Subject: Spot-welding robots for our leased cells

Hello,

We build car-body welding cells and lease them to plants for one model run at a time. The cells run three shifts, are often moved, and are worked by crews who didn't set them up. The robots get bumped, showered with spatter and splashed by leaking hoses. We need a floor-standing six-axis spot-welding robot with a servo C-gun and its dress pack, 1,500 a year.

It must carry 235 kg on the bare tool flange, gun included, at a reach of 2.65 m from the first axis to the wrist centre. The three main axes should turn at 80°/s or more, and the first one 150° to each side. The gun presses with 4.5 kN, passes pulses of 9 kA, opens by 70 mm and welds up to 110 mm in from a sheet's edge. Welds must land within 2 mm of the programmed spot.

Some things are fixed. The tool flange is ISO 9409-1-160 with M12 threads. Our foundation plates measure 1,200 by 850 mm. Around a point 450 mm from the front edge, midway across, they have eight M24 threads at 420 mm radius, in pairs 7.5° either side of the diagonals, and two 16 mm guide pins on one diagonal at the same radius. Our cabinets hold the drives and the weld timer, and everything plugs in at the robot's back. Our hoists allow 1,700 kg for the robot with gun and cabling.

After a power cut the robot must still know its position. A crew must be able to free any one joint with motor power off. Wear parts should change in the cell with hand tools.

We can pay 45,000 euros each, without the cabinet. We take it that you have the usual machine, gear, sheet-metal and assembly shops, and suppliers for forgings, castings, weldments, mouldings, drives and electronics.

Regards,
Head of cell purchasing

**Design reasoning**

**What the load does at full stretch**

The worst case is the arm stretched forward. With the lower arm 85° from upright and the forearm level, the flange is 2.51 m ahead of axis 2. The payload alone gives 235 × 9.81 × 2.51 = 5,800 N m. With the links I estimate 12,700 N m.

For the reach I choose a shoulder 320 mm ahead of axis 1, a lower arm of 1,135 mm, and a wrist centre 1,182.5 mm along and 200 mm above axis 3. At 85° that gives 320 + 1,131 + 1,199 = 2,650 mm.

**Holding the arm up without a tonne of iron**

A motor of 32 N m behind a 267:1 reducer gives 8,500 N m, and the reducer is rated at 7,000. Neither holds 12,700, so the arm needs balancing. A counterweight 0.6 m behind axis 2 would need 6,100 / (9.81 × 0.6) = 1,040 kg, which breaks the hoist limit. A gas cylinder is lighter, but it loses pressure, and leased cells are not looked after that well.

I choose a spring cylinder that swings in the frame, behind axis 2, and pulls on a 190 mm crank on the lower arm. With the arm upright it pulls through axis 2 and gives no torque. At 85° it pulls 33 kN on a lever of 187 mm, about 6,100 N m. The drive is left with about 6,600 N m.

Two sets of three nested springs share the 200 mm stroke, with a sliding guide between them. Nesting packs more steel into a given length and diameter. The rod runs in one bronze bush 120 mm long, so piston and springs stay clear of the cast wall.

**Six drives, two kinds of gearing**

Axes 1 to 3 share one motor type: 32 N m holding, 75 N m peak, 4,500 rpm. Their cycloidal reducers bring their own main bearings.

- Axis 1, 250:1: 100°/s needs 4,170 rpm. I estimate the stretched arm at 3,300 kg m², so the peak torque of 11,400 N m brings it to speed in about half a second.
- Axis 2, 267:1: holding takes 6,600 / 267 = 25 N m, and 90°/s takes 4,005 rpm.
- Axis 3, 236:1: holding takes 4,770 / 236 = 20 N m, and 90°/s takes 3,540 rpm.

Axis 4 needs a hollow middle for cables. On axis 5 the motor must sit behind the joint, since motor 6 fills the tilting head. Two more large reducers would do it, but they strain the price. I use three spur stages instead, 137:1 in all, with the same gears on both axes. The rated 1,500 and 1,400 N m then take 10.9 and 10.2 N m, from motors of 12 and 11 N m. Axis 6 has a compact 126:1 reducer: 740 / 126 = 5.9 N m, from a motor of 7.

The forearm turns in two taper roller bearings 467 mm apart. The payload alone, 1.16 m ahead of the front one, loads them with 8.0 and 5.7 kN.

**Play that reaches the electrode**

The gear flanks stay as hardened, which saves grinding but leaves run-out. Fixed centres would need 0.18 mm of play in the last stage. On its 108 mm pitch radius that is 5.7 arcmin, or 1.5 mm at the caps, which stand 0.89 m from axis 5. That uses up most of the 2 mm.

So each countershaft runs in eccentric bushes with 0.4 mm of offset. They are turned until the tightest place has 0.03 mm, and then clamped. I expect 1 to 4 arcmin at the joint, so 1.0 mm at most from axis 5.

**Iron links, light covers**

The large links are ductile iron, sand cast round cores. At 1,500 a year, weldments would cost more in welding, stress relief and machining, and aluminium has under half the stiffness. Casting also gives the hollow sections, oil rooms, bosses and stop abutments in one piece. Gear covers and gun side plates are gravity die-cast aluminium, which repays its dies at this volume. Brackets and lids are flat laser-cut plate wherever possible.

**Cables through the arm, transformer on the gun**

With the transformer at the base, 9 kA would have to travel about 10 m. Copper of 560 mm² weighs 50 kg each way over that length. A 24 kg transformer on the gun needs only three 35 mm² conductors up the arm. It feeds the moving electrode through a short 560 mm² shunt.

The dress pack also holds four water hoses and the gun's servo and signal cables. It rises through axis 1 beside the robot's own harness, climbs outside the lower arm, and passes through the forearm. Driving the wrist by shafts from the elbow would fill that bore. So motor 5 sits in the wrist and motor 6 in the tilting head, which leaves a 79 mm sleeve for bundles in 52 and 20 mm clamps.

**A C-gun that clears the sheet**

The fixed arm is a copper tube, 40 mm outside and 16 mm inside, with its shank 155 mm behind the caps. At 4.5 kN the shank bears 4,500 × 155 / 6,120 = 114 MPa in bending, and about 150 MPa inside the bend. A brass holder clamps the arm all round and carries the current. It is insulated from the side plates. Water reaches each cap through a feed tube and returns round it.

**Crashes, power cuts and trapped people**

Axis 1 ends on a 45 mm steel pin that meets a lug on the base. At peak torque the pin bears about 430 MPa. A crash at speed bends it, and then it drops out after one screw is removed. Axes 2, 3 and 5 end on rubber dampers backed by cast abutments.

Every motor has a brake and a resolver. A battery-backed board goes on counting turns with the cabinet off. Six guarded buttons on the frame each release one brake from a separate 24 V supply in the cabinet. A power cut can take that away while someone is pinned, so each robot comes with a 24 V battery of 2 Ah in a carrying case, which hangs on its charger at the cell's gate. Battery and case aren't in the model yet. With the cabinet's main switch off, the battery's plug takes the place of the power plug at the robot's back. One brake draws 0.6 A, so the battery holds it free for about three hours. The steps are printed on the case. The first is to prop the arm and gun or sling them from a hand hoist, since axes 2 and 3 let the arm drop when their brakes are freed, and axes 4 to 6 let the gun swing down.

**Order of building**

The base is bolted down, then reducer 1 and the frame go on, then reducer 2 and the lower arm. The balancer is closed under a press, hung on two pins and joined to the crank. Only then is the press released. The upper arm and the wrist are built on benches and fitted whole, except for motor 3 and the elbow bracket. Gun, harness, covers and dress pack follow, with the base lid last. Oil plugs, grease nipples and puller threads are there for service.

**Check against the brief**

- 235 kg: not met with a gun of that mass. With the load's centre at the flange it is open until the links are weighed, since 3% more on their 6,900 N m of the 12,700 uses up what axis 2 has to spare. Axis 2 holds 6,600 of its rated 6,800 N m and axis 3 holds 4,770 of 4,900, so a load centred more than a few centimetres beyond the flange must be lighter. A gun of 235 kg is centred farther out than that, so axes 2 and 3 need stronger drives, which add mass. From 0.4 m beyond the flange axis 5 needs one too, as 235 × 9.81 × 0.6 = 1,380 N m leaves too little of its 1,400 for the tilting head itself. The model that follows has neither these drives nor the new dress pack layout that I ask for below, and both hold up its release. How far beyond the flange are your heaviest guns centred?
- Reach: met, 2,650 mm.
- Speed: met, 100, 90 and 90°/s in moves of a second or two. Turn of axis 1: met, 170° each way.
- 4.5 kN: met by the actuator's rating; the gun arm's life at 150 MPa is to be tested. 9 kA: heating to be worked out, then tested, as 11% duty puts 3.0 kA rms, or 5.3 A/mm², through the uncooled shunt.
- Opening: met, 82 mm. Depth from the edge: met, 132 mm to the gun arm.
- Welds within 2 mm: to be tested, since gear play and sag add up. Axis 4 can shift the caps by 1.0 mm too, square to the shift from axis 5, so nearly 1.5 mm together. Play and sag of the other axes must be summed first.
- Tool flange, floor pattern and connections at the back: met. The cell's earth lead is screwed on there too, beside the water unions, since on the side of the base it would be the one connection that isn't at the back.
- Foundation plate: met, 1,027 by 738 mm over feet and sockets, of which 369 mm lie ahead of axis 1 and 658 behind it.
- Mass: open until the stronger drives are chosen. The budget was 1,430 kg and the pieces add up to about 1,540, still under 1,700. The stronger drives must fit into the 160 kg left.
- Position after a power cut: met while the board's 7.2 V battery lasts; how long must be worked out from the board's draw. Release of single joints: met from the cabinet's supply; in a power cut it needs the 24 V battery above.
- Wear parts changed with hand tools: to be tested. The balancer's springs push with 21 kN even with the arm upright, so a hand-worked press for the port in its end cap must be designed.
- Spatter, splashes and bumps: not shown. A wall in the base parts the water unions from the sockets, but plugs and sleeves need spray and spatter tests, and the covers a bump load to be worked out.
- Three shifts, often moved: not shown. Gear and bearing life must be calculated from your weld cycle, and the lift by the feet's four eyebolts from the centre of mass.
- 1,500 a year: castings, dies and shared gears suit it.
- Price: not costed. The spur trains, unground flanks, shared motors, iron castings and flat plates serve it.

Some weak spots stay open, above all the dress pack's tight bends. A full balancer stroke takes the springs from about 530 to 835 MPa, which only shot-peened bar will stand for long, so a first set must be tested for fatigue and lost length. The dress pack bends on 33 to 49 mm where three hose diameters would be 54, and it twists hard at the ends of axes 1 and 4. Both bundles are wear parts. A weld conductor worn bare beside the water hoses could give a shock, so loops and clamps must be laid out anew until each hose and cable keeps its maker's bending radius, and no robot may weld before the weld supply in your cabinet has an earth-leakage trip. Axes 4 and 6 have no hard stops, only the controller's limits, so a lost count could tear the dress pack. Both need a drag stop. I estimate 2,000 MPa on the flanks of the last spur stage at peak torque, so its life must be worked out from the peaks in your weld cycle, and tested too.

design.py (build123d, millimetres) builds the pieces and their assembly, and ends with product, the parts list, where each made piece names the folder of its shop programs. Part 1 of 6:

FILE: design.py
"""Six-axis spot-welding robot, 235 kg at 2.65 m, with dress pack and servo C-gun.

Each link is drawn in its own frame: X forward, Y to the robot's left, Z up, all axes at zero.
"""

import functools
import math
from collections import namedtuple

from build123d import *


# Machined features. way: the side that the tool comes from; level: the face's place on that axis;
# spots: centres on the two other axes; cored: the diameter that the blank already has open;
# reach: how far the tap drill goes on, as a passage; headings: of slanted holes, which lie in the plane of their spots.
Faced = namedtuple("Faced", "name way level")
Seat = namedtuple("Seat", "name way level spots d depth cored lead", defaults=(0, 1))
Drilled = namedtuple("Drilled", "name way level spots d depth")
Sunk = namedtuple("Sunk", "name way level spots d depth")
Grooved = namedtuple("Grooved", "name way level spots d depth island")
Reamed = namedtuple("Reamed", "name way level spots d depth through", defaults=(False,))
Tapped = namedtuple("Tapped", "name way level spots d depth through reach headings", defaults=(False, 0, ()))
Chamfered = namedtuple("Chamfered", "name way level spots d depth", defaults=(1.5,))
Pocket = namedtuple("Pocket", "name way level outline depth")
Stop = namedtuple("Stop", "spot heading")
Motor = namedtuple("Motor", "side length spigot circle screw shaft shank socket plug kg label")
Reducer = namedtuple("Reducer", "flange thick body spigot length carrier circle count screw out_circle out_angles out_screw bore pinion ratio kg label")
Gear = namedtuple("Gear", "module teeth shift width")
Ring = namedtuple("Ring", "bore outer width")
Spring = namedtuple("Spring", "wire outer coils free")
Hub = namedtuple("Hub", "bore press key keyway")
Clamp = namedtuple("Clamp", "bore wide high long pitch")
Angle = namedtuple("Angle", "foot leg wide foot_holes leg_holes")
Bulkhead = namedtuple("Bulkhead", "flange screws cutout")


def polar(r, angle, centre=(0, 0)):
    return centre[0] + r * math.cos(math.radians(angle)), centre[1] + r * math.sin(math.radians(angle))


def bearing_of(a, b):
    return math.degrees(math.atan2(b[1] - a[1], b[0] - a[0]))


def ring(d, count, first=0, centre=(0, 0)):
    return [polar(d / 2, first + 360 * k / count, centre) for k in range(count)]


def grid(us, vs):
    return [(u, v) for u in us for v in vs]


def oblong(u0, u1, v0, v1, r):
    """An outline is a list of circles (u, v, r) that a belt runs round anticlockwise; r < 0 is a hollow."""
    return [(u0 + r, v0 + r, r), (u1 - r, v0 + r, r), (u1 - r, v1 - r, r), (u0 + r, v1 - r, r)]


def centred(size, r, centre=(0, 0)):
    return oblong(*(centre[k] + s * size[k] / 2 for k in (0, 1) for s in (-1, 1)), r)


def square(side, r, centre=(0, 0)):
    return centred((side, side), r, centre)


def inset(outline, by):
    return [(u, v, r - by) for u, v, r in outline]


def hull(*circles):
    """The outline round circles that are given in any order."""
    middle = [sum(circle[k] for circle in circles) / len(circles) for k in (0, 1)]
    return sorted(circles, key=lambda circle: bearing_of(middle, circle))


def tangents(outline):
    """For each circle, the direction from its centre to where the belt leaves it."""
    return [bearing_of(a, b) - math.degrees(math.acos((a[2] - b[2]) / math.dist(a[:2], b[:2]))) for a, b in zip(outline, outline[1:] + outline[:1])]


def spaced(outline, count):
    """Spots at even steps round a convex outline, from the middle of its first arc."""
    leave, legs = tangents(outline), []
    for k, (a, b) in enumerate(zip(outline, outline[1:] + outline[:1])):
        legs.append((math.radians((leave[k] - leave[k - 1]) % 360) * a[2], a, leave[k - 1], True))
        legs.append((math.dist(polar(a[2], leave[k], a), polar(b[2], leave[k], b)), a, leave[k], False))
    total, spots = sum(leg[0] for leg in legs), []
    for k in range(count):
        s = (legs[0][0] / 2 + total * k / count) % total
        for length, c, angle, curved in legs:
            if s <= length:
                spots.append(polar(c[2], angle + math.degrees(s / c[2]), c) if curved else polar(s, angle + 90, polar(c[2], angle, c)))
                break
            s -= length
    return spots


def motor_spots(motor, centre=(0, 0), turn=0):
    return ring(motor.circle, 4, 45 + turn, centre)


def case_spots(unit, centre=(0, 0)):
    return ring(unit.circle, unit.count, 180 / unit.count, centre)


def output_spots(unit, turn=0, centre=(0, 0)):
    """Three groups of screws, one in each pillar of the carrier; turn points at a crank, between two groups."""
    return [polar(unit.out_circle / 2, turn + pillar + a, centre) for pillar in (60, 180, 300) for a in unit.out_angles]


# ---- Axes
POSE = {1: 0, 2: -54, 3: 20, 4: 0, 5: 0, 6: 120}
RANGE = {1: (-170, 170), 2: (-65, 85), 3: (-180, 70), 4: (-300, 300), 5: (-120, 120), 6: (-220, 220)}  # 5 and 6 as dressed; bare 130 and 360
SPEED = {1: 100, 2: 90, 3: 90, 4: 170, 5: 120, 6: 190}
# With 235 kg on the flange, the gun being part of it, and the forearm level, axis 2 holds most at 75 degrees:
# 12450 N m less 5850 from the balancer; at 85 degrees, 12700 less 6100. Axis 3 holds 4770.
TORQUE = {1: (4900, 11400), 2: (6800, 16000), 3: (4900, 12000), 4: (1500, 3600), 5: (1400, 3300), 6: (740, 1900)}  # N m, rated and peak
SHOULDER = (320, 780)
LOWER_ARM = 1135
ELBOW_OFFSET = 200
FOREARM = 1182.5
WRIST_TO_FLANGE = 200
OVERRUN = 1.5  # degrees from the end of a range to its damper

# ---- Shop standards
PITCH = {3: 0.5, 4: 0.7, 5: 0.8, 6: 1, 8: 1.25, 10: 1.5, 12: 1.75, 14: 1.5, 16: 2, 20: 1.5, 24: 3, 36: 2}
CLEAR = {3: 3.4, 4: 4.5, 5: 5.5, 6: 6.6, 8: 9, 10: 11, 12: 13.5, 16: 17.5}
HEAD = {3: (5.5, 2.5), 4: (7, 3), 5: (8.5, 4), 6: (10, 5), 8: (13, 6), 10: (16, 8), 12: (18, 10), 16: (24, 14)}  # ISO 4762: head, key
WASHERS = {8: Ring(8.4, 16, 1.6), 10: Ring(10.5, 20, 2), 24: Ring(25, 44, 4)}  # ISO 7089
DRILL_POINT = 140
SEAL_LEAD = 30  # degrees, of the chamfer that leads an O-ring into its bore
DRAFT = 1.5
PRESS = 0.04  # on the shaft's diameter
TUBE_PRESS = 0.09  # thin tubes, caps and bushes
SHANK_FIT = 1.002  # a pinion's shank, to the bore of its motor's shaft
SLIP = 0.04  # off the shaft's diameter
SPIGOT_FIT = 0.9995  # a reducer's spigots, to their milled seats
JOURNAL = 0.015  # k6 under a bearing's inner ring; the N7 seats of outer rings and seals are drawn at nominal size
SHIM = 0.5  # picked at assembly, to set the preload of each pair of taper bearings
FIXTURE_HOLE = 9  # takes a hold-down screw on the mill, clear of every oil room
PLUG = 14  # oil plugs, DIN 908 M14x1.5
DOWEL = (8, 20)
GAUGE_PIN = (6, 7)

# ---- Grease nipples, DIN 71412 A M6
GREASE_NIPPLE_D = 6  # thread, major diameter
GREASE_NIPPLE_DEEP = 5.5  # length of the thread
GREASE_NIPPLE_AF = 7  # hexagon, across flats
GREASE_NIPPLE_BODY = 3  # height of the hexagon
GREASE_NIPPLE_ANGLE = 0  # the head's lean from the thread's axis
GREASE_NIPPLE_Z = 3  # height at which the head's axis leaves the thread's
GREASE_NIPPLE_OUT = 0  # along the head's axis to its foot
GREASE_NIPPLE_HEAD = 6.5  # diameter of the head's bead, which the coupler grips


def zero_hole(axis, way, level, spot):
    """Each of an axis's two links has one. The two pins of the calibration gauge enter them only with the axis at zero."""
    return Reamed(f"axis {axis} zero", way, level, [spot], *GAUGE_PIN)


def grease_way(way, level, spots, reach):
    return Tapped("grease nipples", way, level, spots, GREASE_NIPPLE_D, 8, reach=reach)


# ---- End stops of axes 2, 3 and 5. A lug presses the damper end on against a cast abutment; its screw only keeps it in place.
DAMPER_R, DAMPER_HEIGHT, DAMPER_FLOOR, DAMPER_GRIP = 28, 38, 8, 10
DAMPER = [(5.75, 0), (DAMPER_R, 0), (DAMPER_R - 2, DAMPER_HEIGHT, 5), (10.5, DAMPER_HEIGHT), (9.5, DAMPER_FLOOR), (5.75, DAMPER_FLOOR)]


def stops(radius, angles, senses, centre=(0, 0)):
    """The feet of dampers on a circle, each facing along it."""
    return [Stop(polar(radius, angle, centre), angle + 90 * sense) for angle, sense in zip(angles, senses)]


def face_corners(stop, lug=False, r=6):
    """The two corners of the abutment under a damper, or of the lug that touches its top."""
    ahead, half = (DAMPER_HEIGHT + r, DAMPER_R - 4) if lug else (-r, DAMPER_R)
    return [(*polar(side * half, stop.heading + 90, polar(ahead, stop.heading, stop.spot)), r) for side in (-1, 1)]


def damper_holes(level, dampers):
    return Tapped("dampers", "+Y", level, [stop.spot for stop in dampers], 8, 18, headings=[stop.heading for stop in dampers])


# ---- Servo motors and cycloidal reducers
# The main motor gives 1.8 N m an ampere, so the rated torques of axes 1 to 3 take 14 A at most, without end.
# Top speed, 4170 rpm at most, is reached in moves of a second or two, on the short-time rating; above 3600 rpm the drive weakens the field.
MAIN_MOTOR = Motor(160, 300, 130, 188, 10, 35, 22, 262, "M23", 25, "AC servo motor 400 V, 32 Nm at 18 A holding, 75 Nm peak, 4500 rpm, with 24 V brake and resolver")
MOTOR_4 = Motor(130, 300, 80, 150, 8, 25, 14, 125, "M17", 14, "AC servo motor 3.5 kW 400 V 12 Nm with 24 V brake and resolver")
MOTOR_5 = Motor(130, 240, 80, 150, 8, 25, 14, 180, "M17", 12, "AC servo motor 3 kW 400 V 11 Nm with 24 V brake and resolver")
MOTOR_6 = Motor(100, 200, 80, 115, 6, 20, 12, 102, "M17", 7, "AC servo motor 2 kW 400 V 7 Nm with 24 V brake and resolver")
MOTOR_FLANGE, MOTOR_SPIGOT, MOTOR_SHAFT_END, SHANK_LENGTH = 14, 8, 12, 28
SOCKET_RISE, POWER_SOCKET, SIGNAL_SOCKET = 5, 11, -14
MOTOR_GROOVES, MOTOR_GROOVE = (-36, -12, 12, 36), (12, 3)  # between the ribs on each side of a main motor; width, depth
PLUGS = {"M12": (15, 9), "M17": (21, 10), "M23": (28, 12)}  # across, and how far they go in
REDUCER_1 = Reducer(610, 25, 500, 10, 135, 464, 564, 24, 12, 352, (-24, -12, 0, 12, 24), 16, 144, 42, 250, 108, "hollow cycloidal reducer 4900 Nm, 250:1")
REDUCER_2 = Reducer(410, 35, 350, 10, 110, 320, 382, 24, 12, 240, (-32.5, -19.5, -6.5, 6.5, 19.5, 32.5), 16, 0, 40, 267, 66, "cycloidal reducer 7000 Nm, 267:1")
REDUCER_3 = Reducer(326, 30, 276, 10, 100, 252, 300, 20, 12, 190, (-32.5, -19.5, -6.5, 6.5, 19.5, 32.5), 12, 0, 36, 236, 40, "cycloidal reducer 4900 Nm, 236:1")
REDUCER_6 = Reducer(190, 16, 156, 7, 50, 140, 173, 12, 8, 80, (-28, 0, 28), 10, 0, 20, 126, 8, "cycloidal reducer 780 Nm, 126:1")
DISC_DOWELS = ring(REDUCER_6.out_circle, 3)[1:]  # they clock the tool disc; its nine M10 alone hold 2150 N m by friction
MOTOR_SHARES = {"housing": (0.17, None), "cover": (0.06, None), "stator": (0.42, "copper"), "rotor": (0.22, "steel"), "bearing": (0.01, "ground steel"), "brake": (0.1, "blackened steel"), "resolver": (0.01, "brass")}  # of the mass; finish
REDUCER_SHARES = {"case": 0.31, "carrier": 0.43, "bearing": 0.02, "disc": 0.085, "crank": 0.015, "centre gear": 0.05, "input gear": 0.005}
PILOT = 5  # depth of the seat that centres a link on its reducer
ECCENTRIC = 1.5
CORD = 3  # O-rings on the spigots
CENTRE_GEAR = (37, 62)  # its upper wheel, above the face of reducer 1

# ---- Bearings and seals
SHAFT_BEARING = Ring(20, 47, 15.25)  # 30204
MAIN_BEARING = Ring(130, 180, 32)  # 32926
FRONT_BEARING = Ring(150, 210, 38)  # 32930
SIDE_BEARING = Ring(100, 140, 25)  # 32920
PIVOT_BEARING = Ring(50, 90, 28)  # BS2-2210-2RS, sealed on both sides
EAR_BEARING = Ring(40, 90, 33)  # 22308
TUBE_SEAL = Ring(140, 170, 12)
MAIN_SEAL = Ring(130, 160, 12)
FRONT_SEAL = Ring(190, 220, 12)
SLEEVE_SEAL = Ring(85, 110, 12)
EAR_SEAL = Ring(50, 68, 8)
SIDE_SEAL = Ring(100, 120, 12)
OUTER_SEAL = Ring(120, 150, 12)
ROD_WIPER = Ring(60, 68, 5)
SHAFT_SHIM, FRONT_SHIM, SIDE_SHIM = Ring(37, 47, SHIM), Ring(150, 180, SHIM), Ring(100, 120, SHIM)  # DIN 988

# ---- Spur train of axes 4 and 5; levels count from the motor's flange
# 137 to 1. At 1500 and 3600 N m the flanks of the output stage bear 1290 and 2000 MPa, those of the middle stage 1080 and 1670.
OUTPUT_WHEEL, OUTPUT_PINION = Gear(4, 54, -0.3, 36), Gear(4, 13, 0.3, 38)
MIDDLE_WHEEL, MIDDLE_PINION = Gear(2, 87, -0.3, 24), Gear(2, 16, 0.3, 40)
INPUT_WHEEL, MOTOR_PINION = Gear(1.5, 91, -0.3, 20), Gear(1.5, 15, 0.3, 22)
STAGES = [(OUTPUT_WHEEL, OUTPUT_PINION), (MIDDLE_WHEEL, MIDDLE_PINION), (INPUT_WHEEL, MOTOR_PINION)]
THINNING, MESH_PLAY = 0.08, (0.18, 0.12, 0.1)  # of each tooth, as hobbed; of each stage, with the bushes in the middle of their range
# Each countershaft runs in two eccentric bushes, which slip into their seats and are turned alike with a peg spanner, until the tightest place
# of a whole turn has 0.03 of play; that leaves 1 to 4 arcmin at the joint. Their seats lock them against the tooth load, and a screw clamps each.
ECCENTRIC_BUSH, BUSH_OFFSET, BUSH_PLAY = Ring(SHAFT_BEARING.outer, 64, 12.5), 0.4, 0.03
BUSH_SCREW, BUSH_WASHER, BUSH_LOCK = (4, 8), Ring(4.3, 12, 1), ECCENTRIC_BUSH.outer / 2 + 4  # DIN 9021; the screw's distance from the middle of the seat
CENTRES = [round(wheel.module * (wheel.teeth + pinion.teeth) / 2 - (THINNING - play / 2) / math.tan(math.radians(20)), 2) for (wheel, pinion), play in zip(STAGES, MESH_PLAY)]
CASE_FLOOR, CASE_RIM, CASE_WALL = 20, 84, 24
CUP_LEVELS = (7, 103)
BUSH_FACES = (CUP_LEVELS[0] + ECCENTRIC_BUSH.width, CUP_LEVELS[1] + SHIM - ECCENTRIC_BUSH.width)
SHOULDERS = (CUP_LEVELS[0] + SHAFT_BEARING.width, CUP_LEVELS[1] - SHAFT_BEARING.width)
HUB_LEVEL, HUB_RISE, HUB_D = 21, 2, 148
INNER_PLANE, OUTER_PLANE = 47, 61  # top of the input wheel, underside of the middle wheel
# Keys to DIN 6885: width, height, length, depth in the shaft. The middle wheel's shrink fit alone holds 1050 N m, against 870 at the peak.
MIDDLE_HUB, INPUT_HUB = Hub(38, 0.07, (10, 8, 22, 5), 3.3), Hub(25, PRESS, (8, 7, 18, 4), 3.3)
WHEEL_SPIGOT = SLEEVE_SEAL.bore + TUBE_PRESS
WHEEL_BORE = WHEEL_SPIGOT + 0.02
WHEEL_CIRCLE = ring(108, 12)
WHEEL_DOWELS, WHEEL_SCREWS = WHEEL_CIRCLE[::6], WHEEL_CIRCLE[1:6] + WHEEL_CIRCLE[7:]
WHEEL_TOP, WHEEL_GRIP = HUB_RISE + OUTPUT_WHEEL.width, 21
OUTPUT_WHEEL_CUTS = [
    Drilled("screw holes", "+Z", WHEEL_TOP, WHEEL_SCREWS, CLEAR[10], WHEEL_TOP),
    Sunk("screw heads", "+Z", WHEEL_TOP, WHEEL_SCREWS, 17, WHEEL_TOP - WHEEL_GRIP),
    Reamed("dowel holes", "+Z", WHEEL_TOP, WHEEL_DOWELS, DOWEL[0], WHEEL_TOP, True),
]
COVER_FLANGE, COVER_BOSS, COVER_WALL, COVER_SINK = 12, 90, 7, 4


def train(start, angles):
    """Centres of the output wheel, the two countershafts and the motor."""
    spots = [start]
    for distance, angle in zip(CENTRES, angles):
        spots.append(polar(distance, angle, spots[-1]))
    return spots


def bush_spots(spots):
    """The seats of the eccentric bushes, which are drawn in the middle of their setting range."""
    return [polar(BUSH_OFFSET, bearing_of(before, shaft) + 90, shaft) for before, shaft in zip(spots, spots[1:3])]


def lock_spots(spots):
    return [polar(BUSH_LOCK, bearing_of(seat, shaft), seat) for seat, shaft in zip(bush_spots(spots), spots[1:3])]


def bush_locks(way, level, cast, face, spots):
    """Beside each bush, a washer lies on a spot face and on the bush's rim."""
    return [Sunk("bush washers", way, level(cast), lock_spots(spots), BUSH_WASHER.outer + 1, abs(cast - face)), Tapped("bush screws", way, level(face), lock_spots(spots), BUSH_SCREW[0], BUSH_SCREW[1] + 1)]


# ---- Base
BASE_TOP, BASE_LIFT, BASE_CEILING, BASE_FLOOR = 125, 4, 90, 14
BASE_SKIRT = [(0, BASE_LIFT), (354, BASE_LIFT), (348, 104, 16), (309, 117), (308, BASE_TOP), (0, BASE_TOP)]
BASE_ROOM = [(0, 0), (338, 0), (333, BASE_CEILING, 6), (0, BASE_CEILING)]
BASE_REAR, TUNNEL_TOP = -624, 160
TUNNEL = [(BASE_REAR + 20, -215, 20), (-490, -215, 20), (-440, -180, -30), (-335, -130, 20), (-335, 130, 20), (-440, 180, -30), (-490, 215, 20), (BASE_REAR + 20, 215, 20)]
TUNNEL_WALL = 16
CHANNEL = oblong(-400, 130, -125, 125, 60)  # cable way to the middle
FOOT_ANGLES, FOOT_HEIGHT, BOLT_RADIUS, BOLT_SPREAD = (45, 135, 225, 315), 30, 420, 7.5
FOOT = [(320, -80, 20), (*polar(BOLT_RADIUS, -BOLT_SPREAD), 36), (*polar(BOLT_RADIUS, BOLT_SPREAD), 36), (320, 80, 20)]
FOOT_RIB = [(20, 310, 430, 80, 96, 6), (108, 290, 332, 84, 96, 5)]
FLOOR_BOLTS = [polar(BOLT_RADIUS, a + s * BOLT_SPREAD) for a in FOOT_ANGLES for s in (-1, 1)]
# The stop pin bears 430 MPa at the peak torque. A crash at speed bends it; with its screw out, it drops past the flange of reducer 1, clear of its seat, and is taken away forward.
STOP_RADIUS, STOP_PIN_D, STOP_PIN_TIP = 332, 45, 180
STOP_LUG = oblong(-351, -311, -29, 29, 8)
BASE_LID = [(BASE_REAR + 20, -215, 17), (-490, -215, 17), (-440, -180, -33), (-372, -130, 17), (-372, 130, 17), (-440, 180, -33), (-490, 215, 17), (BASE_REAR + 20, 215, 17)]
BASE_LID_SCREWS = grid((-600, -500), (-225, 225)) + grid((-385,), (-140, 140))
PLATE_SCREWS = grid((-200, 0, 200), (22, 144))
PLATE_WINDOW = oblong(-185, 185, 34, 132, 15)
SHEET = 4
POST = (-342, 138)  # 2 outside the sweep of the stop pin
DRAIN, DRAIN_FACE, SUMP = (73, 108), -348, (71, -221)  # of reducer 1, between two of its screws
EARTHS, EARTH_FACE = [(-520, -150), (-500, -4)], 22  # of the motor cable, and of the weld supply
SPLASH_WALL, WEEP_HOLES = oblong(BASE_REAR + 1, -545, 72, 80, 3), [(-575, 140), (-470, 90), (-575, -110)]  # the wall parts the water unions from the sockets
RATING_PAD, PAD_FACE = oblong(-580, -495, 38, 130, 5), 237
CELL_EARTH = (200, 83)  # at the rear, through the connector plate, for the lead that bonds the robot to its cell
BASE_CUTS = [
    Faced("feet", "-Z", 0),
    Reamed("guide pin holes", "-Z", 0, [polar(BOLT_RADIUS, a) for a in FOOT_ANGLES[::2]], 16, 18),
    Faced("reducer face", "+Z", BASE_TOP),
    Seat("reducer seat", "+Z", BASE_TOP, [(0, 0)], REDUCER_1.body, 12, REDUCER_1.body - 6),
    Seat("tube seat", "+Z", BASE_TOP - 12, [(0, 0)], TUBE_SEAL.bore, 16, 128),
    Tapped("reducer screws", "+Z", BASE_TOP, case_spots(REDUCER_1), 12, 23),
    Sunk("bolt heads", "+Z", FOOT_HEIGHT, FLOOR_BOLTS, 46, 2),
    Sunk("earth faces", "+Z", EARTH_FACE + 2, EARTHS, 24, 2),
]

# ---- Frame
FRAME_SEAT = BASE_TOP + REDUCER_1.length
FRAME_FOOT, DECK = FRAME_SEAT - PILOT, 385
DECK_PAD = DECK + 6
DRUM_R, MOTOR_1_ANGLE = 254, 128
MOTOR_1_SPOT = polar(174, MOTOR_1_ANGLE)
WELL_R, WELL_WALL, WELL_TOP, TURRET_TOP = 111, 12, 618, 648
FLARE = (316, 412)  # between these heights the drum swells into the deck, the board box, and a wall round motor 1 that ties the left cradle to the cheek
WELL_SKIN = [(0, -54, 240), (8, 150, 102), (*MOTOR_1_SPOT, WELL_R + WELL_WALL), (-232, 8, 48)]
DECK_SKIN, BOARD_BOX = [(0, -62, 240), (64, -54, 214), (-66, -50, 206)], [(0, 0, 186), (292, 142, 44), (290, 30, 50)]
WELL = [(400, -400, 20), (400, -16, 20), (150, 34, -30), (104, 158, 16), (8, 150, 90), (*MOTOR_1_SPOT, WELL_R), (-212, 48, 30), (-257, 34, -14), (-400, 0, 20), (-400, -400, 20)]
WELL_WINDOW = [(-62, 434, 9), (-2, 576, 16), (-58, 578, 14)]
SADDLE = oblong(-450, 96, WELL_TOP, 900, 90)
DRUM_ROOM = [(0, FRAME_FOOT), (REDUCER_1.carrier / 2 - 3, FRAME_FOOT), (REDUCER_1.carrier / 2 - 3, FRAME_SEAT), (158, FRAME_SEAT), (158, 294, -4), (241, 294, -8), (241, 367, -38), (0, 367)]
CHEEK_IN, CHEEK_OUT, MOTOR_2_FACE = -10, 82, 36
CHEEK = [(125, 375, 25), (336, 350, 36), (*SHOULDER, 217)]
CHEEK_RECESS = [(0, MOTOR_2_FACE - 4), (170, MOTOR_2_FACE - 4, 12), (180, CHEEK_OUT + 1), (0, CHEEK_OUT + 1)]
CHEEK_POCKET = [(358, 478, 12), (432, 606, 10), (356, 578, 10)]
BOARD_RIM, GASKET = 192, 1.5
BOARD_FACE = BOARD_RIM + GASKET
BOARD_COVER = oblong(122, 326, 398, 634, 18)
BOARD_ROOM = oblong(138, 310, 414, 618, 14)
BOARD_ROOM_FLOOR = 28
BOARD_WINDOW = oblong(165, 250, 420, 540, 30)
WINDOW_PLATE, WINDOW_SCREWS = [(162, 412, 10), (254, 412, 10), (254, 562, 10), (162, 582, 10)], grid((162, 254), (412, 542))
CABLE_ENTRY, GROMMET = (212, 470), Ring(48, 54, 4)  # its hole, and its flange
CABLE_EXIT = (168, 138)
BOARD_COVER_SCREWS = grid((130, 318), (420, 516, 612))
BUTTRESS = [(596, [(126, 56, 14), (116, 152, 24), (44, 200, 38)]), (670, [(124, 52, 16), (118, 140, 22), (76, 166, 30)]),
            (750, [(124, 44, 18), (124, 96, 16), (108, 106, 20)]), (850, [(136, 28, 14), (144, 56, 12), (134, 60, 13)])]
GUSSET = [(-36, 378, 8), (10, 378, 8), (0, 545, 8)]
PIVOT, BALANCER_Y = (-349, 638), -194
CRADLE_GAP, CRADLE_THICK, CRADLE_BOSS, PIVOT_PIN_D = 184, 56, 70, 60
CRADLE_FACES = (BALANCER_Y + CRADLE_GAP + CRADLE_THICK, BALANCER_Y - CRADLE_GAP - CRADLE_THICK)
LEFT_CRADLE = [(*PIVOT, 78), (-330, 500, 45), (-245, 385, 22), (-195, 385, 22), (-335, 745, 34)]
RIGHT_CRADLE = [(335, -190, -10, -200, -110, 30), (385, -265, -25, -300, -160, 34), (440, -340, -115, -392, -280, 30), (520, -398, -215, -429, -364, 24), (630, -410, -288, -428, -384, 18)]  # solid; a full stroke of the balancer takes its root from 65 to 120 MPa, and both pivots give 0.8 mm
FEEDER_PAD = ((-225, -335), 384)  # under the right cradle, where its riser is cut off
STOP_BOSS, STOP_BOSS_FACE = [(230, 0, 62), (STOP_RADIUS, 0, 43)], 306
FRAME_POCKETS = [  # outline, mouth, floor
    ([(-326, 512, 22), (-256, 432, 12), (-238, 436, 12), (-296, 540, 14)], -12, 22),
    ([(318, 404, 10), (350, 404, 10), (396, 540, 10), (318, 545, 10)], -12, 14),
]
ROOT_POCKETS = [(oblong(262, 294, -22, 58, 14), STOP_BOSS_FACE - 1, 364), ([(68, 178, 15), (102, 130, 15)], 590, 650)]  # from below, under the cheek and in its buttress
CHEEK_ROOT_POCKET = [(36, 622, 15), (36, 668, 15)]  # from behind
PIN_FLANGE, PIN_SCREW_CIRCLE = (104, 10), 82
DRIVER_NOTCH = polar(REDUCER_1.circle / 2 + 2, -82.5)  # turned over each case screw of reducer 1, it lets a straight driver through the deck
FRAME_EYES = [((LEFT_CRADLE[-1][0], 15), 782), ((SHOULDER[0], 34), SHOULDER[1] + 220), ((PIVOT[0], CRADLE_FACES[1] + CRADLE_THICK / 2), PIVOT[1] + 77)]  # bosses for M16 eyebolts
STOP_PIN_SEAT, STOP_SCREW = (STOP_PIN_D, 58), (STOP_RADIUS + 46, 30)  # under the head, above the boss
STOP_PIN_DROP = STOP_PIN_SEAT[1] + 2
DAMPER_2_RADIUS, DAMPER_2_ANGLES, DAMPER_2_Y = 262, (59, 83), -66
LUG_2_ANGLES = (DAMPER_2_ANGLES[0] - RANGE[2][1] - OVERRUN, DAMPER_2_ANGLES[1] - RANGE[2][0] + OVERRUN)
LUGS_2 = [hull(*face_corners(stop, True), (*polar(DAMPER_2_RADIUS - 14, angle + tail, SHOULDER), 22))
          for stop, angle, tail in zip(stops(DAMPER_2_RADIUS, LUG_2_ANGLES, (-1, 1), SHOULDER), LUG_2_ANGLES, (-19, 19))]
DRUM_PLUG, DRUM_PLUG_FACE = [(20, 308)], 261
DECK_PLUGS = [(35, 120), (-140, -25), (135, -50)]
FILLER_2, DRAIN_2 = polar(148, 92, SHOULDER), polar(162, 287, SHOULDER)  # of reducer 2; the drain lies under motor 2, at the foot of the oil room
DRAIN_2_FACE = CHEEK_OUT - 2
FRAME_CUTS = [
    Faced("foot", "-Z", FRAME_FOOT),
    Faced("reducer 1 face", "-Z", FRAME_SEAT),
    Seat("reducer 1 pilot", "-Z", FRAME_FOOT, [(0, 0)], REDUCER_1.carrier, PILOT, REDUCER_1.carrier - 6),
    Tapped("reducer 1 screws", "-Z", FRAME_SEAT, output_spots(REDUCER_1), 16, 24.5),
    Seat("stop pin seat", "-Z", STOP_BOSS_FACE, [(STOP_RADIUS, 0)], *STOP_PIN_SEAT, STOP_PIN_D - 6),
    Seat("tube seal seat", "-Z", DRUM_ROOM[-1][1], [(0, 0)], TUBE_SEAL.outer, 13, 148),
    Faced("motor 1 pad", "+Z", DECK_PAD),
    Seat("motor 1 seat", "+Z", DECK_PAD, [MOTOR_1_SPOT], MAIN_MOTOR.spigot, 30, MAIN_MOTOR.spigot - 6),
    Tapped("motor 1 screws", "+Z", DECK_PAD, motor_spots(MAIN_MOTOR, MOTOR_1_SPOT, MOTOR_1_ANGLE), 10, 15),
    Faced("reducer 2 face", "-Y", CHEEK_IN),
    Seat("reducer 2 seat", "-Y", CHEEK_IN, [SHOULDER], REDUCER_2.body, 12, REDUCER_2.body - 6),
    Seat("motor 2 seat", "-Y", CHEEK_IN + 20, [SHOULDER], MAIN_MOTOR.spigot, 30, MAIN_MOTOR.spigot - 6),
    Tapped("reducer 2 screws", "-Y", CHEEK_IN, case_spots(REDUCER_2, SHOULDER), 12, 24),
    Faced("right cradle", "-Y", CRADLE_FACES[1]),
    Seat("right pivot", "-Y", CRADLE_FACES[1], [PIVOT], PIVOT_PIN_D, CRADLE_THICK + 1, PIVOT_PIN_D - 6),
    Tapped("right pin screws", "-Y", CRADLE_FACES[1], ring(PIN_SCREW_CIRCLE, 4, 45, PIVOT), 8, 18),
    Faced("motor 2 pad", "+Y", MOTOR_2_FACE),
    Chamfered("motor 2 lead-in", "+Y", MOTOR_2_FACE, [SHOULDER], MAIN_MOTOR.spigot),
    Tapped("motor 2 screws", "+Y", MOTOR_2_FACE, motor_spots(MAIN_MOTOR, SHOULDER), 10, 15),
    Sunk("oil drain face", "+Y", CHEEK_OUT, [DRAIN_2], PLUG + 8, CHEEK_OUT - DRAIN_2_FACE),
    Faced("left cradle", "+Y", CRADLE_FACES[0]),
    Seat("left pivot", "+Y", CRADLE_FACES[0], [PIVOT], PIVOT_PIN_D, CRADLE_THICK + 1, PIVOT_PIN_D - 6),
    Tapped("left pin screws", "+Y", CRADLE_FACES[0], ring(PIN_SCREW_CIRCLE, 4, 45, PIVOT), 8, 18),
    Faced("board cover face", "+Y", BOARD_RIM),
    Tapped("board cover screws", "+Y", BOARD_RIM, BOARD_COVER_SCREWS, 6, 13),
]

# ---- Lower arm, from axis 2
ELBOW = (0, LOWER_ARM)
HUB_2_SEAT = CHEEK_IN - REDUCER_2.length
EAR_FACE = -155  # where reducer 3 meets the arm housing
HUB_3_SEAT = EAR_FACE - REDUCER_3.length
HUB_2_FLOOR, HUB_2_OUT, HUB_3_FLOOR, HUB_3_OUT = HUB_2_SEAT - 28, -316, HUB_3_SEAT - 24, -370
HUB_2_R, HUB_3_R, ARM_WALL = 212, 172, 13
ARM_ROWS = [(20, -130, 196, -290, -138, 45), (150, -102, 214, -302, -140, 45), (300, -84, 218, -320, -152, 42), (460, -92, 210, -338, -175, 40),
            (712, -120, 192, -357, -212, 38), (950, -140, 168, -362, -256, 34), (1110, -148, 150, -354, -264, 32)]
ARM_WINDOWS = [[(40, 448, 38), (37, 476, 38)], [(14, 698, 38), (11, 726, 38)]]
ARM_EXIT = [(-300, 850, 27), (-304, 905, 27)]
ARM_BOSSES = [(138, 388, -156), (-22, 382, -156), (30, 590, -188), (-30, 800, -222)]
CRANK, CRANK_BOSS = 190, 58
CRANK_ANGLE = bearing_of(SHOULDER, PIVOT)  # the balancer pulls through axis 2 when the arm is upright
CRANK_SPOT = polar(CRANK, CRANK_ANGLE)
CRANK_FACE, CRANK_PIN_LENGTH, EAR_SLOT = -272, 138, 58
CRANK_LAND = BALANCER_Y + EAR_SLOT / 2 - 1  # the spacer behind the ear's bearing lies on it
DAMPER_3_RADIUS, DAMPER_3_ANGLES, DAMPER_3_Y = 210, (-56, 236), -200
DAMPERS_2, DAMPERS_3 = stops(DAMPER_2_RADIUS, DAMPER_2_ANGLES, (-1, 1)), stops(DAMPER_3_RADIUS, DAMPER_3_ANGLES, (1, -1), ELBOW)
ABUTMENT_2, ABUTMENT_TOP = hull(*face_corners(DAMPERS_2[0]), *face_corners(DAMPERS_2[1])), DAMPER_2_Y + DAMPER_R + 4
ABUTMENT_POCKETS = [[(*polar(DAMPER_2_RADIUS + side * 16, sum(DAMPER_2_ANGLES) / 2 + turn), 6) for side in (-1, 1)] for turn in (-2.7, 2.7)]
ABUTMENTS_3 = [hull(*face_corners(stop), (*polar(DAMPER_3_RADIUS, angle + tail, ELBOW), 22)) for stop, angle, tail in zip(DAMPERS_3, DAMPER_3_ANGLES, (-11, 11))]
ELBOW_FLOOR = hull((*ELBOW, HUB_3_R), (-150, 925, 30), (180, 925, 30))  # solid under the hub's screws and the abutments
ARM_CUTS = [
    Faced("shoulder face", "+Y", HUB_2_SEAT + PILOT),
    Seat("reducer 2 pilot", "+Y", HUB_2_SEAT + PILOT, [(0, 0)], REDUCER_2.carrier, PILOT, 180),
    Drilled("reducer 2 screws", "+Y", HUB_2_SEAT, output_spots(REDUCER_2, CRANK_ANGLE), CLEAR[16], 28),
    Faced("abutment, where the sprue stood", "+Y", ABUTMENT_TOP),
    Faced("elbow face", "+Y", HUB_3_SEAT + PILOT),
    Seat("reducer 3 pilot", "+Y", HUB_3_SEAT + PILOT, [ELBOW], REDUCER_3.carrier, PILOT, 140),
    Drilled("reducer 3 screws", "+Y", HUB_3_SEAT, output_spots(REDUCER_3, 0, ELBOW), CLEAR[12], 24),
    Sunk("reducer 2 screw heads", "-Y", HUB_2_FLOOR, output_spots(REDUCER_2, CRANK_ANGLE), 25, 2),
    Sunk("reducer 3 screw heads", "-Y", HUB_3_FLOOR, output_spots(REDUCER_3, 0, ELBOW), 19, 2),
    Faced("crank face", "-Y", CRANK_FACE),
    Seat("crank pin bore", "-Y", CRANK_FACE, [CRANK_SPOT], EAR_SEAL.bore, CRANK_LAND - 4 - CRANK_FACE, EAR_SEAL.bore - 6),
    Seat("crank pin end", "-Y", CRANK_FACE, [CRANK_SPOT], EAR_BEARING.bore, CRANK_PIN_LENGTH + 3, EAR_BEARING.bore - 6, 0),
    Sunk("spacer land", "-Y", CRANK_LAND - 2, [CRANK_SPOT], EAR_SEAL.bore - 1, 2),
    Tapped("crank pin screws", "-Y", CRANK_FACE, ring(PIN_SCREW_CIRCLE, 4, 45, CRANK_SPOT), 8, 18),
]

# ---- Balancer, from its pivot toward the ear
SHELL_REAR, SHELL_END, SHELL_NOSE, SHELL_BOSS = -190, 343, 372, 180
SHELL_PLUG_FACE = 368
SHELL = [(0, SHELL_REAR), (167, SHELL_REAR), (167, -162, 4), (157, -150, 8), (157, 361, 30), (56, 365, 4), (54, SHELL_NOSE), (0, SHELL_NOSE)]
SHELL_SCREWS = ring(313, 12, 15)
END_CAP_RIM, END_CAP_TOP = 12, 36  # spot-faced, 1 under the skin
END_CAP = [(0, 16), (60, 16, 20), (128, 0), (167, 0), (166, END_CAP_RIM + 1, 3), (146, END_CAP_RIM + 1, 4), (132, 25, 20), (60, END_CAP_TOP + 1, 60), (0, END_CAP_TOP + 1)]
END_CAP_PLUGS = ring(70, 2, 90)
ROD_D, ROD_BORE, ROD_THREAD, ROD_STUD = 60, 16, 36, 44
BUSH, BUSH_FLANGE = Ring(ROD_D + TUBE_PRESS, 72, 120), 4  # it alone guides the rod, and keeps piston and springs off the shell; pressing it in closes its bore to the rod's nominal size
BUSH_SEAT = BUSH.width + 2
SHELL_EYE = ((120, 0), 174)
PISTON_D, PISTON_THICK, PISTON_HOME = 286, 21, -161
EAR_D, EAR_WIDTH, EAR_NECK = 130, 50, 116
GUIDE_WEB = 11
# Three nested springs of peeled, shot-peened bar, wound right, left and right: together 21 kN with the arm upright, and 33 kN with it forward.
# With the curvature factor, that full stroke takes each from about 530 to 835 MPa, and leaves the gap between coils that EN 13906 asks; to 60 degrees the range is 175.
SPRINGS = OUTER_SPRING, INNER_SPRING, CORE_SPRING = Spring(24, 284, 3.3, 425), Spring(19.5, 221, 4.5, 425), Spring(15, 166, 6.25, 430)
SPRING_RIB = (6, 4.6, 6)  # foot, top, height: on piston, guide and shell, one stands between each two springs and centres both
RIB_RADII = [(big.outer - 2 * big.wire + small.outer) / 4 for big, small in zip(SPRINGS, SPRINGS[1:])]
SHELL_PLUGS = ring(2 * RIB_RADII[1], 2, 90)  # they open between two springs


def spring_ribs(level, way):
    """The centring ribs on a spring seat, from the rim inward."""
    foot, top, height = SPRING_RIB
    return [corner for r in RIB_RADII for corner in ((r + foot / 2, level), (r + top / 2, level + way * height), (r - top / 2, level + way * height), (r - foot / 2, level))]


SHELL_ROOM = [(0, SHELL_REAR), (146, SHELL_REAR), (146, SHELL_END, 3), *spring_ribs(SHELL_END, -1), (50, SHELL_END, 5), (47, SHELL_NOSE - BUSH_SEAT + 1, 3), (0, SHELL_NOSE - BUSH_SEAT + 1)]
GUIDE = [(30.2, -36), (40, -36), (45, -GUIDE_WEB / 2, 5), *spring_ribs(-GUIDE_WEB / 2, -1)[::-1], (142, -GUIDE_WEB / 2), (142, GUIDE_WEB / 2), *spring_ribs(GUIDE_WEB / 2, 1), (45, GUIDE_WEB / 2, 5), (40, 52), (30.2, 52)]
EAR_HOME = math.dist(SHOULDER, PIVOT) - CRANK
ROD_LENGTH = round(EAR_HOME - EAR_NECK - PISTON_HOME)


def ear_spot(axis_2):
    return polar(CRANK, CRANK_ANGLE - axis_2, SHOULDER)


EAR_AT = math.dist(PIVOT, ear_spot(POSE[2]))
PISTON_AT = EAR_AT - EAR_NECK - ROD_LENGTH
SPRING_FOOT = PISTON_AT - SPRING_RIB[2]
SPRING_FITTED = (SHELL_END - SPRING_FOOT - GUIDE_WEB) / 2
SHELL_CUTS = [
    Faced("rear face", "-X", SHELL_REAR),
    Tapped("end cap screws", "-X", SHELL_REAR, SHELL_SCREWS, 8, 17),
    Faced("nose", "+X", SHELL_NOSE),
    Seat("bush seat", "+X", SHELL_NOSE, [(0, 0)], BUSH.outer, BUSH_SEAT, BUSH.outer - 6),
    *[cut for way, level in (("+Y", SHELL_BOSS), ("-Y", -SHELL_BOSS)) for cut in (
        Faced("pivot boss", way, level),
        Seat("relief behind the inner ring", way, level - math.copysign(PIVOT_BEARING.width - 4, level), [(0, 0)], 80, 5, 0, 0),
        Seat("pivot bearing seat", way, level, [(0, 0)], PIVOT_BEARING.outer, PIVOT_BEARING.width, 76))],
]
END_CAP_CUTS = [
    Faced("joint face", "-Z", 0),
    Drilled("screw holes", "-Z", 0, SHELL_SCREWS, CLEAR[8], END_CAP_RIM + 1),
    Sunk("screw heads", "+Z", END_CAP_RIM + 1, SHELL_SCREWS, 15, 1),
    Sunk("plug heads", "+Z", END_CAP_TOP + 1, END_CAP_PLUGS, 18, 1),
    Sunk("port plug head", "+Z", END_CAP_TOP + 1, [(0, 0)], 30, 1),
]
EAR_CAP = (EAR_WIDTH - EAR_BEARING.width) / 2
EAR_CUTS = [
    Seat("bearing seat", "+Y", EAR_WIDTH / 2, [(0, 0)], EAR_BEARING.outer, EAR_WIDTH - EAR_CAP, EAR_SEAL.outer - 6),
    Seat("seal seat", "+Y", EAR_CAP - EAR_WIDTH / 2, [(0, 0)], EAR_SEAL.outer, EAR_CAP + 1, EAR_SEAL.outer - 6),
    Faced("neck", "-X", -EAR_NECK),
    Tapped("rod thread", "-X", -EAR_NECK, [(0, 0)], ROD_THREAD, ROD_STUD + 4),
]


# ---- Arm housing, from axis 3
def level_4(t):
    return MOTOR_4_FACE - t


AXIS_4 = (0, ELBOW_OFFSET)
MOTOR_3_FACE, MOTOR_4_FACE, HOUSING_NOSE = -118, -235, 262
TRAIN_4 = train(AXIS_4, (-40, -7, 95))
HOUSING_ROWS = [(-252, -122, 122, 84, 340, 60), (-150, -118, 118, 92, 332, 62), (0, -114, 114, 94, 328, 66), (110, -114, 114, 90, 322, 85), (200, -116, 116, 84, 316, 112)]
HOUSING_COLLAR = [(0, 150), (108, 150), (124, 185, 20), (124, HOUSING_NOSE, 4), (0, HOUSING_NOSE)]
REAR_CUP = MOTOR_4_FACE - HUB_LEVEL + MAIN_BEARING.width
FRONT_CUP = HOUSING_NOSE - 16 - FRONT_BEARING.width
HOUSING_BORE = [(0, -270), (72, -270), (72, 170), (96, 170), (96, HOUSING_NOSE), (0, HOUSING_NOSE)]
HOUSING_ROOM = [(-204, -121, 121, 87, 337, 61), *HOUSING_ROWS[1:-1], (188, -115, 115, 85, 316, 106)]
HOUSING_EAR = [(0, 0, 172), (135, 190, 55), (-170, 175, 50)]
HOUSING_EAR_OUT = -72
LUG_3_ANGLES = (DAMPER_3_ANGLES[0] + RANGE[3][1] + OVERRUN, DAMPER_3_ANGLES[1] + RANGE[3][0] - OVERRUN)
LUG_3 = hull(*(corner for stop in stops(DAMPER_3_RADIUS, LUG_3_ANGLES, (1, -1)) for corner in face_corners(stop, True)))
CASE_4 = [(*AXIS_4, 146), (*TRAIN_4[1], 118), (*TRAIN_4[2], 99), (200, 268, 76)]
CASE_4_SCREWS = spaced(inset(CASE_4, CASE_WALL / 2), 16)
COVER_4_TOP = 114
CASE_4_PLUGS = [(170, 290), (202, 48)]
EAR_PLUGS = [polar(112, a) for a in (0, 180, 270)]  # fill, level and drain
HOUSING_CUTS = [
    Faced("reducer 3 face", "-Y", EAR_FACE),
    Seat("reducer 3 seat", "-Y", EAR_FACE, [(0, 0)], REDUCER_3.body, 12, REDUCER_3.body - 6),
    Seat("motor 3 seat", "-Y", EAR_FACE + 18, [(0, 0)], MAIN_MOTOR.spigot, 23, MAIN_MOTOR.spigot - 6),
    Tapped("reducer 3 screws", "-Y", EAR_FACE, case_spots(REDUCER_3), 12, 24),
    Faced("motor 3 pad", "+Y", MOTOR_3_FACE),
    Chamfered("motor 3 lead-in", "+Y", MOTOR_3_FACE, [(0, 0)], MAIN_MOTOR.spigot),
    Faced("gear case rim", "-X", MOTOR_4_FACE - CASE_RIM),
    Tapped("cover screws", "-X", MOTOR_4_FACE - CASE_RIM, CASE_4_SCREWS, 8, 16),
    Reamed("cover dowels", "-X", MOTOR_4_FACE - CASE_RIM, spaced(inset(CASE_4, CASE_WALL / 2), 32)[1::16], DOWEL[0], 12),
    Seat("rear bearing seat", "-X", MOTOR_4_FACE - CASE_FLOOR, [AXIS_4], MAIN_BEARING.outer, MAIN_BEARING.width - 1, 144),
    Seat("rear seal seat", "-X", REAR_CUP, [AXIS_4], MAIN_SEAL.outer, 14, 144),
    Seat("countershaft seats", "-X", MOTOR_4_FACE - CASE_FLOOR, bush_spots(TRAIN_4), ECCENTRIC_BUSH.outer, CASE_FLOOR - CUP_LEVELS[0]),
    *bush_locks("-X", level_4, CASE_FLOOR, BUSH_FACES[0], TRAIN_4),
    Seat("motor 4 seat", "-X", MOTOR_4_FACE - CASE_FLOOR, TRAIN_4[3:], MOTOR_4.spigot, CASE_FLOOR + 4, MOTOR_4.spigot - 6),
    Faced("nose", "+X", HOUSING_NOSE),
    Seat("front seal seat", "+X", HOUSING_NOSE, [AXIS_4], FRONT_SEAL.outer, 13, 192),
    Seat("front bearing seat", "+X", HOUSING_NOSE - 13, [AXIS_4], FRONT_BEARING.outer, FRONT_BEARING.width + 3, 192),
    Faced("motor 4 pad", "+X", MOTOR_4_FACE),
    Chamfered("motor 4 lead-in", "+X", MOTOR_4_FACE, TRAIN_4[3:], MOTOR_4.spigot),
    Tapped("motor 4 screws", "+X", MOTOR_4_FACE, motor_spots(MOTOR_4, TRAIN_4[3]), 8, 13),
]

# ---- Forearm, along axis 4 from above axis 3
WRIST_REAR = -550
FOREARM_REAR, FOREARM_END, FOREARM_FLANGE = MOTOR_4_FACE - HUB_LEVEL, FOREARM + WRIST_REAR, 20
FRONT_CONE = FRONT_CUP + FRONT_BEARING.width + SHIM
WRIST_SPIGOT, WRIST_FLANGE_R = (150, 6), 116
WRIST_SCREWS = ring(214, 16, 11.25)  # a long bit reaches them along the forearm
WRIST_DOWEL = [(0, 104)]
SLEEVE_BORE, SLEEVE_SEAT = 79, 20
FOREARM_SHAFT = [((MAIN_BEARING.bore + JOURNAL) / 2, FOREARM_REAR, -1), ((MAIN_BEARING.bore + JOURNAL) / 2, -200), (68, -190), (68, FRONT_CUP - 14),
                 ((FRONT_BEARING.bore + JOURNAL) / 2, FRONT_CUP - 2), ((FRONT_BEARING.bore + JOURNAL) / 2, FRONT_CONE), (86, FRONT_CONE), (86, FRONT_CONE + 1),
                 (FRONT_SEAL.bore / 2, FRONT_CONE + 1, -1), (FRONT_SEAL.bore / 2, HOUSING_NOSE + 3)]
FOREARM_SKIN = [(114, HOUSING_NOSE + 3), (113, 286, 8), (102, 306, 40), (100, 450, 900), (92, FOREARM_END - FOREARM_FLANGE, 2), (WRIST_FLANGE_R, FOREARM_END - FOREARM_FLANGE, 1), (WRIST_FLANGE_R, FOREARM_END)]
FOREARM_NOSE = [((WRIST_SPIGOT[0] - 0.1) / 2, FOREARM_END), ((WRIST_SPIGOT[0] - 0.1) / 2, FOREARM_END + WRIST_SPIGOT[1], -1)]
FOREARM_ROOM = [(62, FOREARM_END + WRIST_SPIGOT[1]), (62, 612, 6), (80, 596, 15), (89, 310, 20), (54, 250, 30), (54, -170, 30), (SLEEVE_BORE / 2, -205, 30), (SLEEVE_BORE / 2, FOREARM_REAR)]
FOREARM_WINDOW = [(400, 0, 40), (520, 0, 40)]  # the dress pack comes out on the right
FOREARM_CUTS = [
    Seat("sleeve seat", "-X", FOREARM_REAR, [(0, 0)], SLEEVE_SEAL.bore, SLEEVE_SEAT, SLEEVE_BORE),
    Tapped("wheel screws", "-X", FOREARM_REAR, WHEEL_SCREWS, 10, 22),
    Reamed("wheel dowels", "-X", FOREARM_REAR, WHEEL_DOWELS, DOWEL[0], 12),
    Drilled("wrist screws", "+X", FOREARM_END, WRIST_SCREWS, CLEAR[10], FOREARM_FLANGE + 3),
    Reamed("wrist dowel", "+X", FOREARM_END, WRIST_DOWEL, DOWEL[0], 12),
]


# ---- Wrist, from the crossing of axes 4, 5 and 6
def level_5(t):
    return FORK + t


FORK, FORK_BOSS, FORK_ROOT = 103, 76, -205
RIGHT_RIM, RIGHT_FLOOR = -170, -115  # the right leg is a deep channel, stiff against the thrust of the taper bearings
TRAIN_5 = train((0, 0), (180, 180, 180))
WRIST_ROWS = [(-536, -109, 109, -109, 109, 106), (-480, -113, 120, -106, 106, 90), (-410, -120, 146, -96, 96, 56), (-340, -122, 152, -93, 93, 40), (FORK_ROOT, -122, 152, -95, 95, 34)]
WRIST_ROOM = [(-516, -76, 76, -76, 76, 66), (-470, -98, 95, -90, 90, 70), (-400, -106, 99, -82, 82, 34), (FORK_ROOT - 13, -106, 99, -81, 81, 14)]
CASE_5 = [(0, 0, 139), (-120, 0, 131), (-345, 0, 97), (-120, 0, 131)]
CASE_5_SCREWS = spaced(inset(CASE_5, CASE_WALL / 2), 26)
CASE_5_PLUGS = grid((-110,), (-68, 68))
COVER_5_TOP, COVER_5_DISC = 111, (62, 1.5)
RIGHT_LEG = [(0, 0, 101), (-375, 0, 97)]
CABLE_ROOM, CABLE_FACE = inset(RIGHT_LEG, 18), RIGHT_RIM - GASKET
SEAL_PAD, SEAL_FACE = [(0, 0, 90), (-82, 84, 6), (-82, -84, 6)], RIGHT_FLOOR - OUTER_SEAL.width - 2
SIDE_NIPPLE = ((0, RIGHT_FLOOR + 2), 104)  # it feeds the side bearing between its two seals
ROOT_PLUGS = grid((-42, 42), (-36, -12, 12, 36))
CABLE_COVER_SCREWS = spaced(inset(RIGHT_LEG, 9), 16)
CABLE_COVER = (8, 38, 6)  # flange, height, wall
CABLE_COVER_SWELL = 11  # under the clamp its wall swells gently inward, so that the cables slide over it

TILT_SIDE, TILT_FRONT, TILT_RIM = 73, 124, REDUCER_6.flange / 2 + 2
STOP_5, DAMPER_5_FOOT = RANGE[5][1] + OVERRUN, TILT_RIM + DAMPER_HEIGHT  # the rim of the tilt housing meets a damper on each flank of a nose in the fork
DAMPERS_5 = [Stop(polar(DAMPER_5_FOOT, side * (STOP_5 + 90), polar(TILT_FRONT - 6, side * STOP_5)), side * (STOP_5 - 90)) for side in (1, -1)]
FORK_NOSE = hull((-(DAMPER_5_FOOT + 5) / math.sin(math.radians(STOP_5)), 0, 5), *((*polar(DAMPER_5_FOOT + 5, side * (STOP_5 + 90), polar(176, side * STOP_5)), 5) for side in (1, -1)))
WRIST_EYE = ((-232, 10), 104)
TRUNNION_SEAT = TILT_SIDE - 3
SIDE_SCREWS, SIDE_BORE, SIDE_FLANGE = ring(88, 8, 22.5), 76, (OUTER_SEAL.bore, 13)  # fingers reach the plugs of motor 6 through the bore
WRIST_CUTS = [
    Faced("forearm face", "-X", WRIST_REAR),
    Seat("forearm spigot", "-X", WRIST_REAR, [(0, 0)], WRIST_SPIGOT[0], WRIST_SPIGOT[1] + 2, 128),
    Tapped("forearm screws", "-X", WRIST_REAR, WRIST_SCREWS, 10, 18),
    Reamed("forearm dowel", "-X", WRIST_REAR, WRIST_DOWEL, DOWEL[0], 12),
    Faced("gear case rim", "+Y", FORK + CASE_RIM),
    Tapped("cover screws", "+Y", FORK + CASE_RIM, CASE_5_SCREWS, 8, 16),
    Reamed("cover dowels", "+Y", FORK + CASE_RIM, spaced(inset(CASE_5, CASE_WALL / 2), 52)[1::26], DOWEL[0], 12),
    Seat("main bearing seat", "+Y", FORK + CASE_FLOOR, [(0, 0)], MAIN_BEARING.outer, MAIN_BEARING.width - 1, 154),
    Seat("seal seat", "+Y", FORK + HUB_LEVEL - MAIN_BEARING.width, [(0, 0)], MAIN_SEAL.outer, 17, 154),
    Seat("countershaft seats", "+Y", FORK + CASE_FLOOR, bush_spots(TRAIN_5), ECCENTRIC_BUSH.outer, CASE_FLOOR - CUP_LEVELS[0]),
    *bush_locks("+Y", level_5, CASE_FLOOR, BUSH_FACES[0], TRAIN_5),
    Seat("motor 5 seat", "+Y", FORK + CASE_FLOOR, TRAIN_5[3:], MOTOR_5.spigot, CASE_FLOOR + 5, MOTOR_5.spigot - 6),
    Faced("cable cover rim", "-Y", RIGHT_RIM),
    Tapped("cable cover screws", "-Y", RIGHT_RIM, CABLE_COVER_SCREWS, 6, 12),
    Seat("outer seal seat", "-Y", SEAL_FACE, [(0, 0)], OUTER_SEAL.outer, OUTER_SEAL.width + 1, SIDE_BEARING.outer - 6),
    Seat("side bearing seat", "-Y", RIGHT_FLOOR - 1, [(0, 0)], SIDE_BEARING.outer, SIDE_BEARING.width + 1, SIDE_SEAL.outer - 6),
    Seat("side seal seat", "-Y", RIGHT_FLOOR + SIDE_BEARING.width, [(0, 0)], SIDE_SEAL.outer, SIDE_SEAL.width + 3, SIDE_SEAL.outer - 6, 0.5),
    Faced("motor 5 pad", "-Y", FORK),
    Chamfered("motor 5 lead-in", "-Y", FORK, TRAIN_5[3:], MOTOR_5.spigot),
    Tapped("motor 5 screws", "-Y", FORK, motor_spots(MOTOR_5, TRAIN_5[3]), 8, 13),
]
MOTOR_6_FACE = MOTOR_6.socket  # its sockets lie on axis 5
TILT_ROWS = [(0, -67, 67, -68, 68, 20), (60, -67, 67, -70, 70, 26), (108, -70, 70, -88, 88, 60)]
TILT_ROOM = square(112, 24)
TILT_PLUG, TILT_PLUG_FACE = [(TILT_FRONT - 10, 0)], 94
TILT_CUTS = [
    Faced("reducer 6 face", "+X", TILT_FRONT),
    Seat("reducer 6 seat", "+X", TILT_FRONT, [(0, 0)], REDUCER_6.body, 8, MOTOR_6.spigot - 6),
    Seat("motor 6 seat", "+X", TILT_FRONT - 8, [(0, 0)], MOTOR_6.spigot, 19, MOTOR_6.spigot - 6),
    Tapped("reducer 6 screws", "+X", TILT_FRONT, case_spots(REDUCER_6), 8, 12),
    Faced("motor 6 pad", "-X", MOTOR_6_FACE),
    Chamfered("motor 6 lead-in", "-X", MOTOR_6_FACE, [(0, 0)], MOTOR_6.spigot),
    Sunk("oil plug face", "+Z", TILT_PLUG_FACE + 3, TILT_PLUG, 16, 3),
    Tapped("oil plug", "+Z", TILT_PLUG_FACE, TILT_PLUG, 10, 12, reach=32),
    Seat("left trunnion seat", "+Y", TILT_SIDE, [(0, 0)], MAIN_BEARING.bore, 3, SIDE_BORE, 0.5),
    Tapped("wheel screws", "+Y", TRUNNION_SEAT, WHEEL_SCREWS, 10, 27),
    Reamed("wheel dowels", "+Y", TRUNNION_SEAT, WHEEL_DOWELS, DOWEL[0], 15, True),
    Seat("right trunnion seat", "-Y", -TILT_SIDE, [(0, 0)], SIDE_BEARING.bore, 3, SIDE_BORE, 0.5),
    Tapped("trunnion screws", "-Y", -TRUNNION_SEAT, SIDE_SCREWS, 6, 17, True),
]
DISC_D, DISC_RECESS, DISC_CIRCLE = 200, (100, 8), ring(160, 12, 90)  # ISO 9409-1-160-11-M12
DISC_THICK = WRIST_TO_FLANGE - TILT_FRONT - REDUCER_6.length
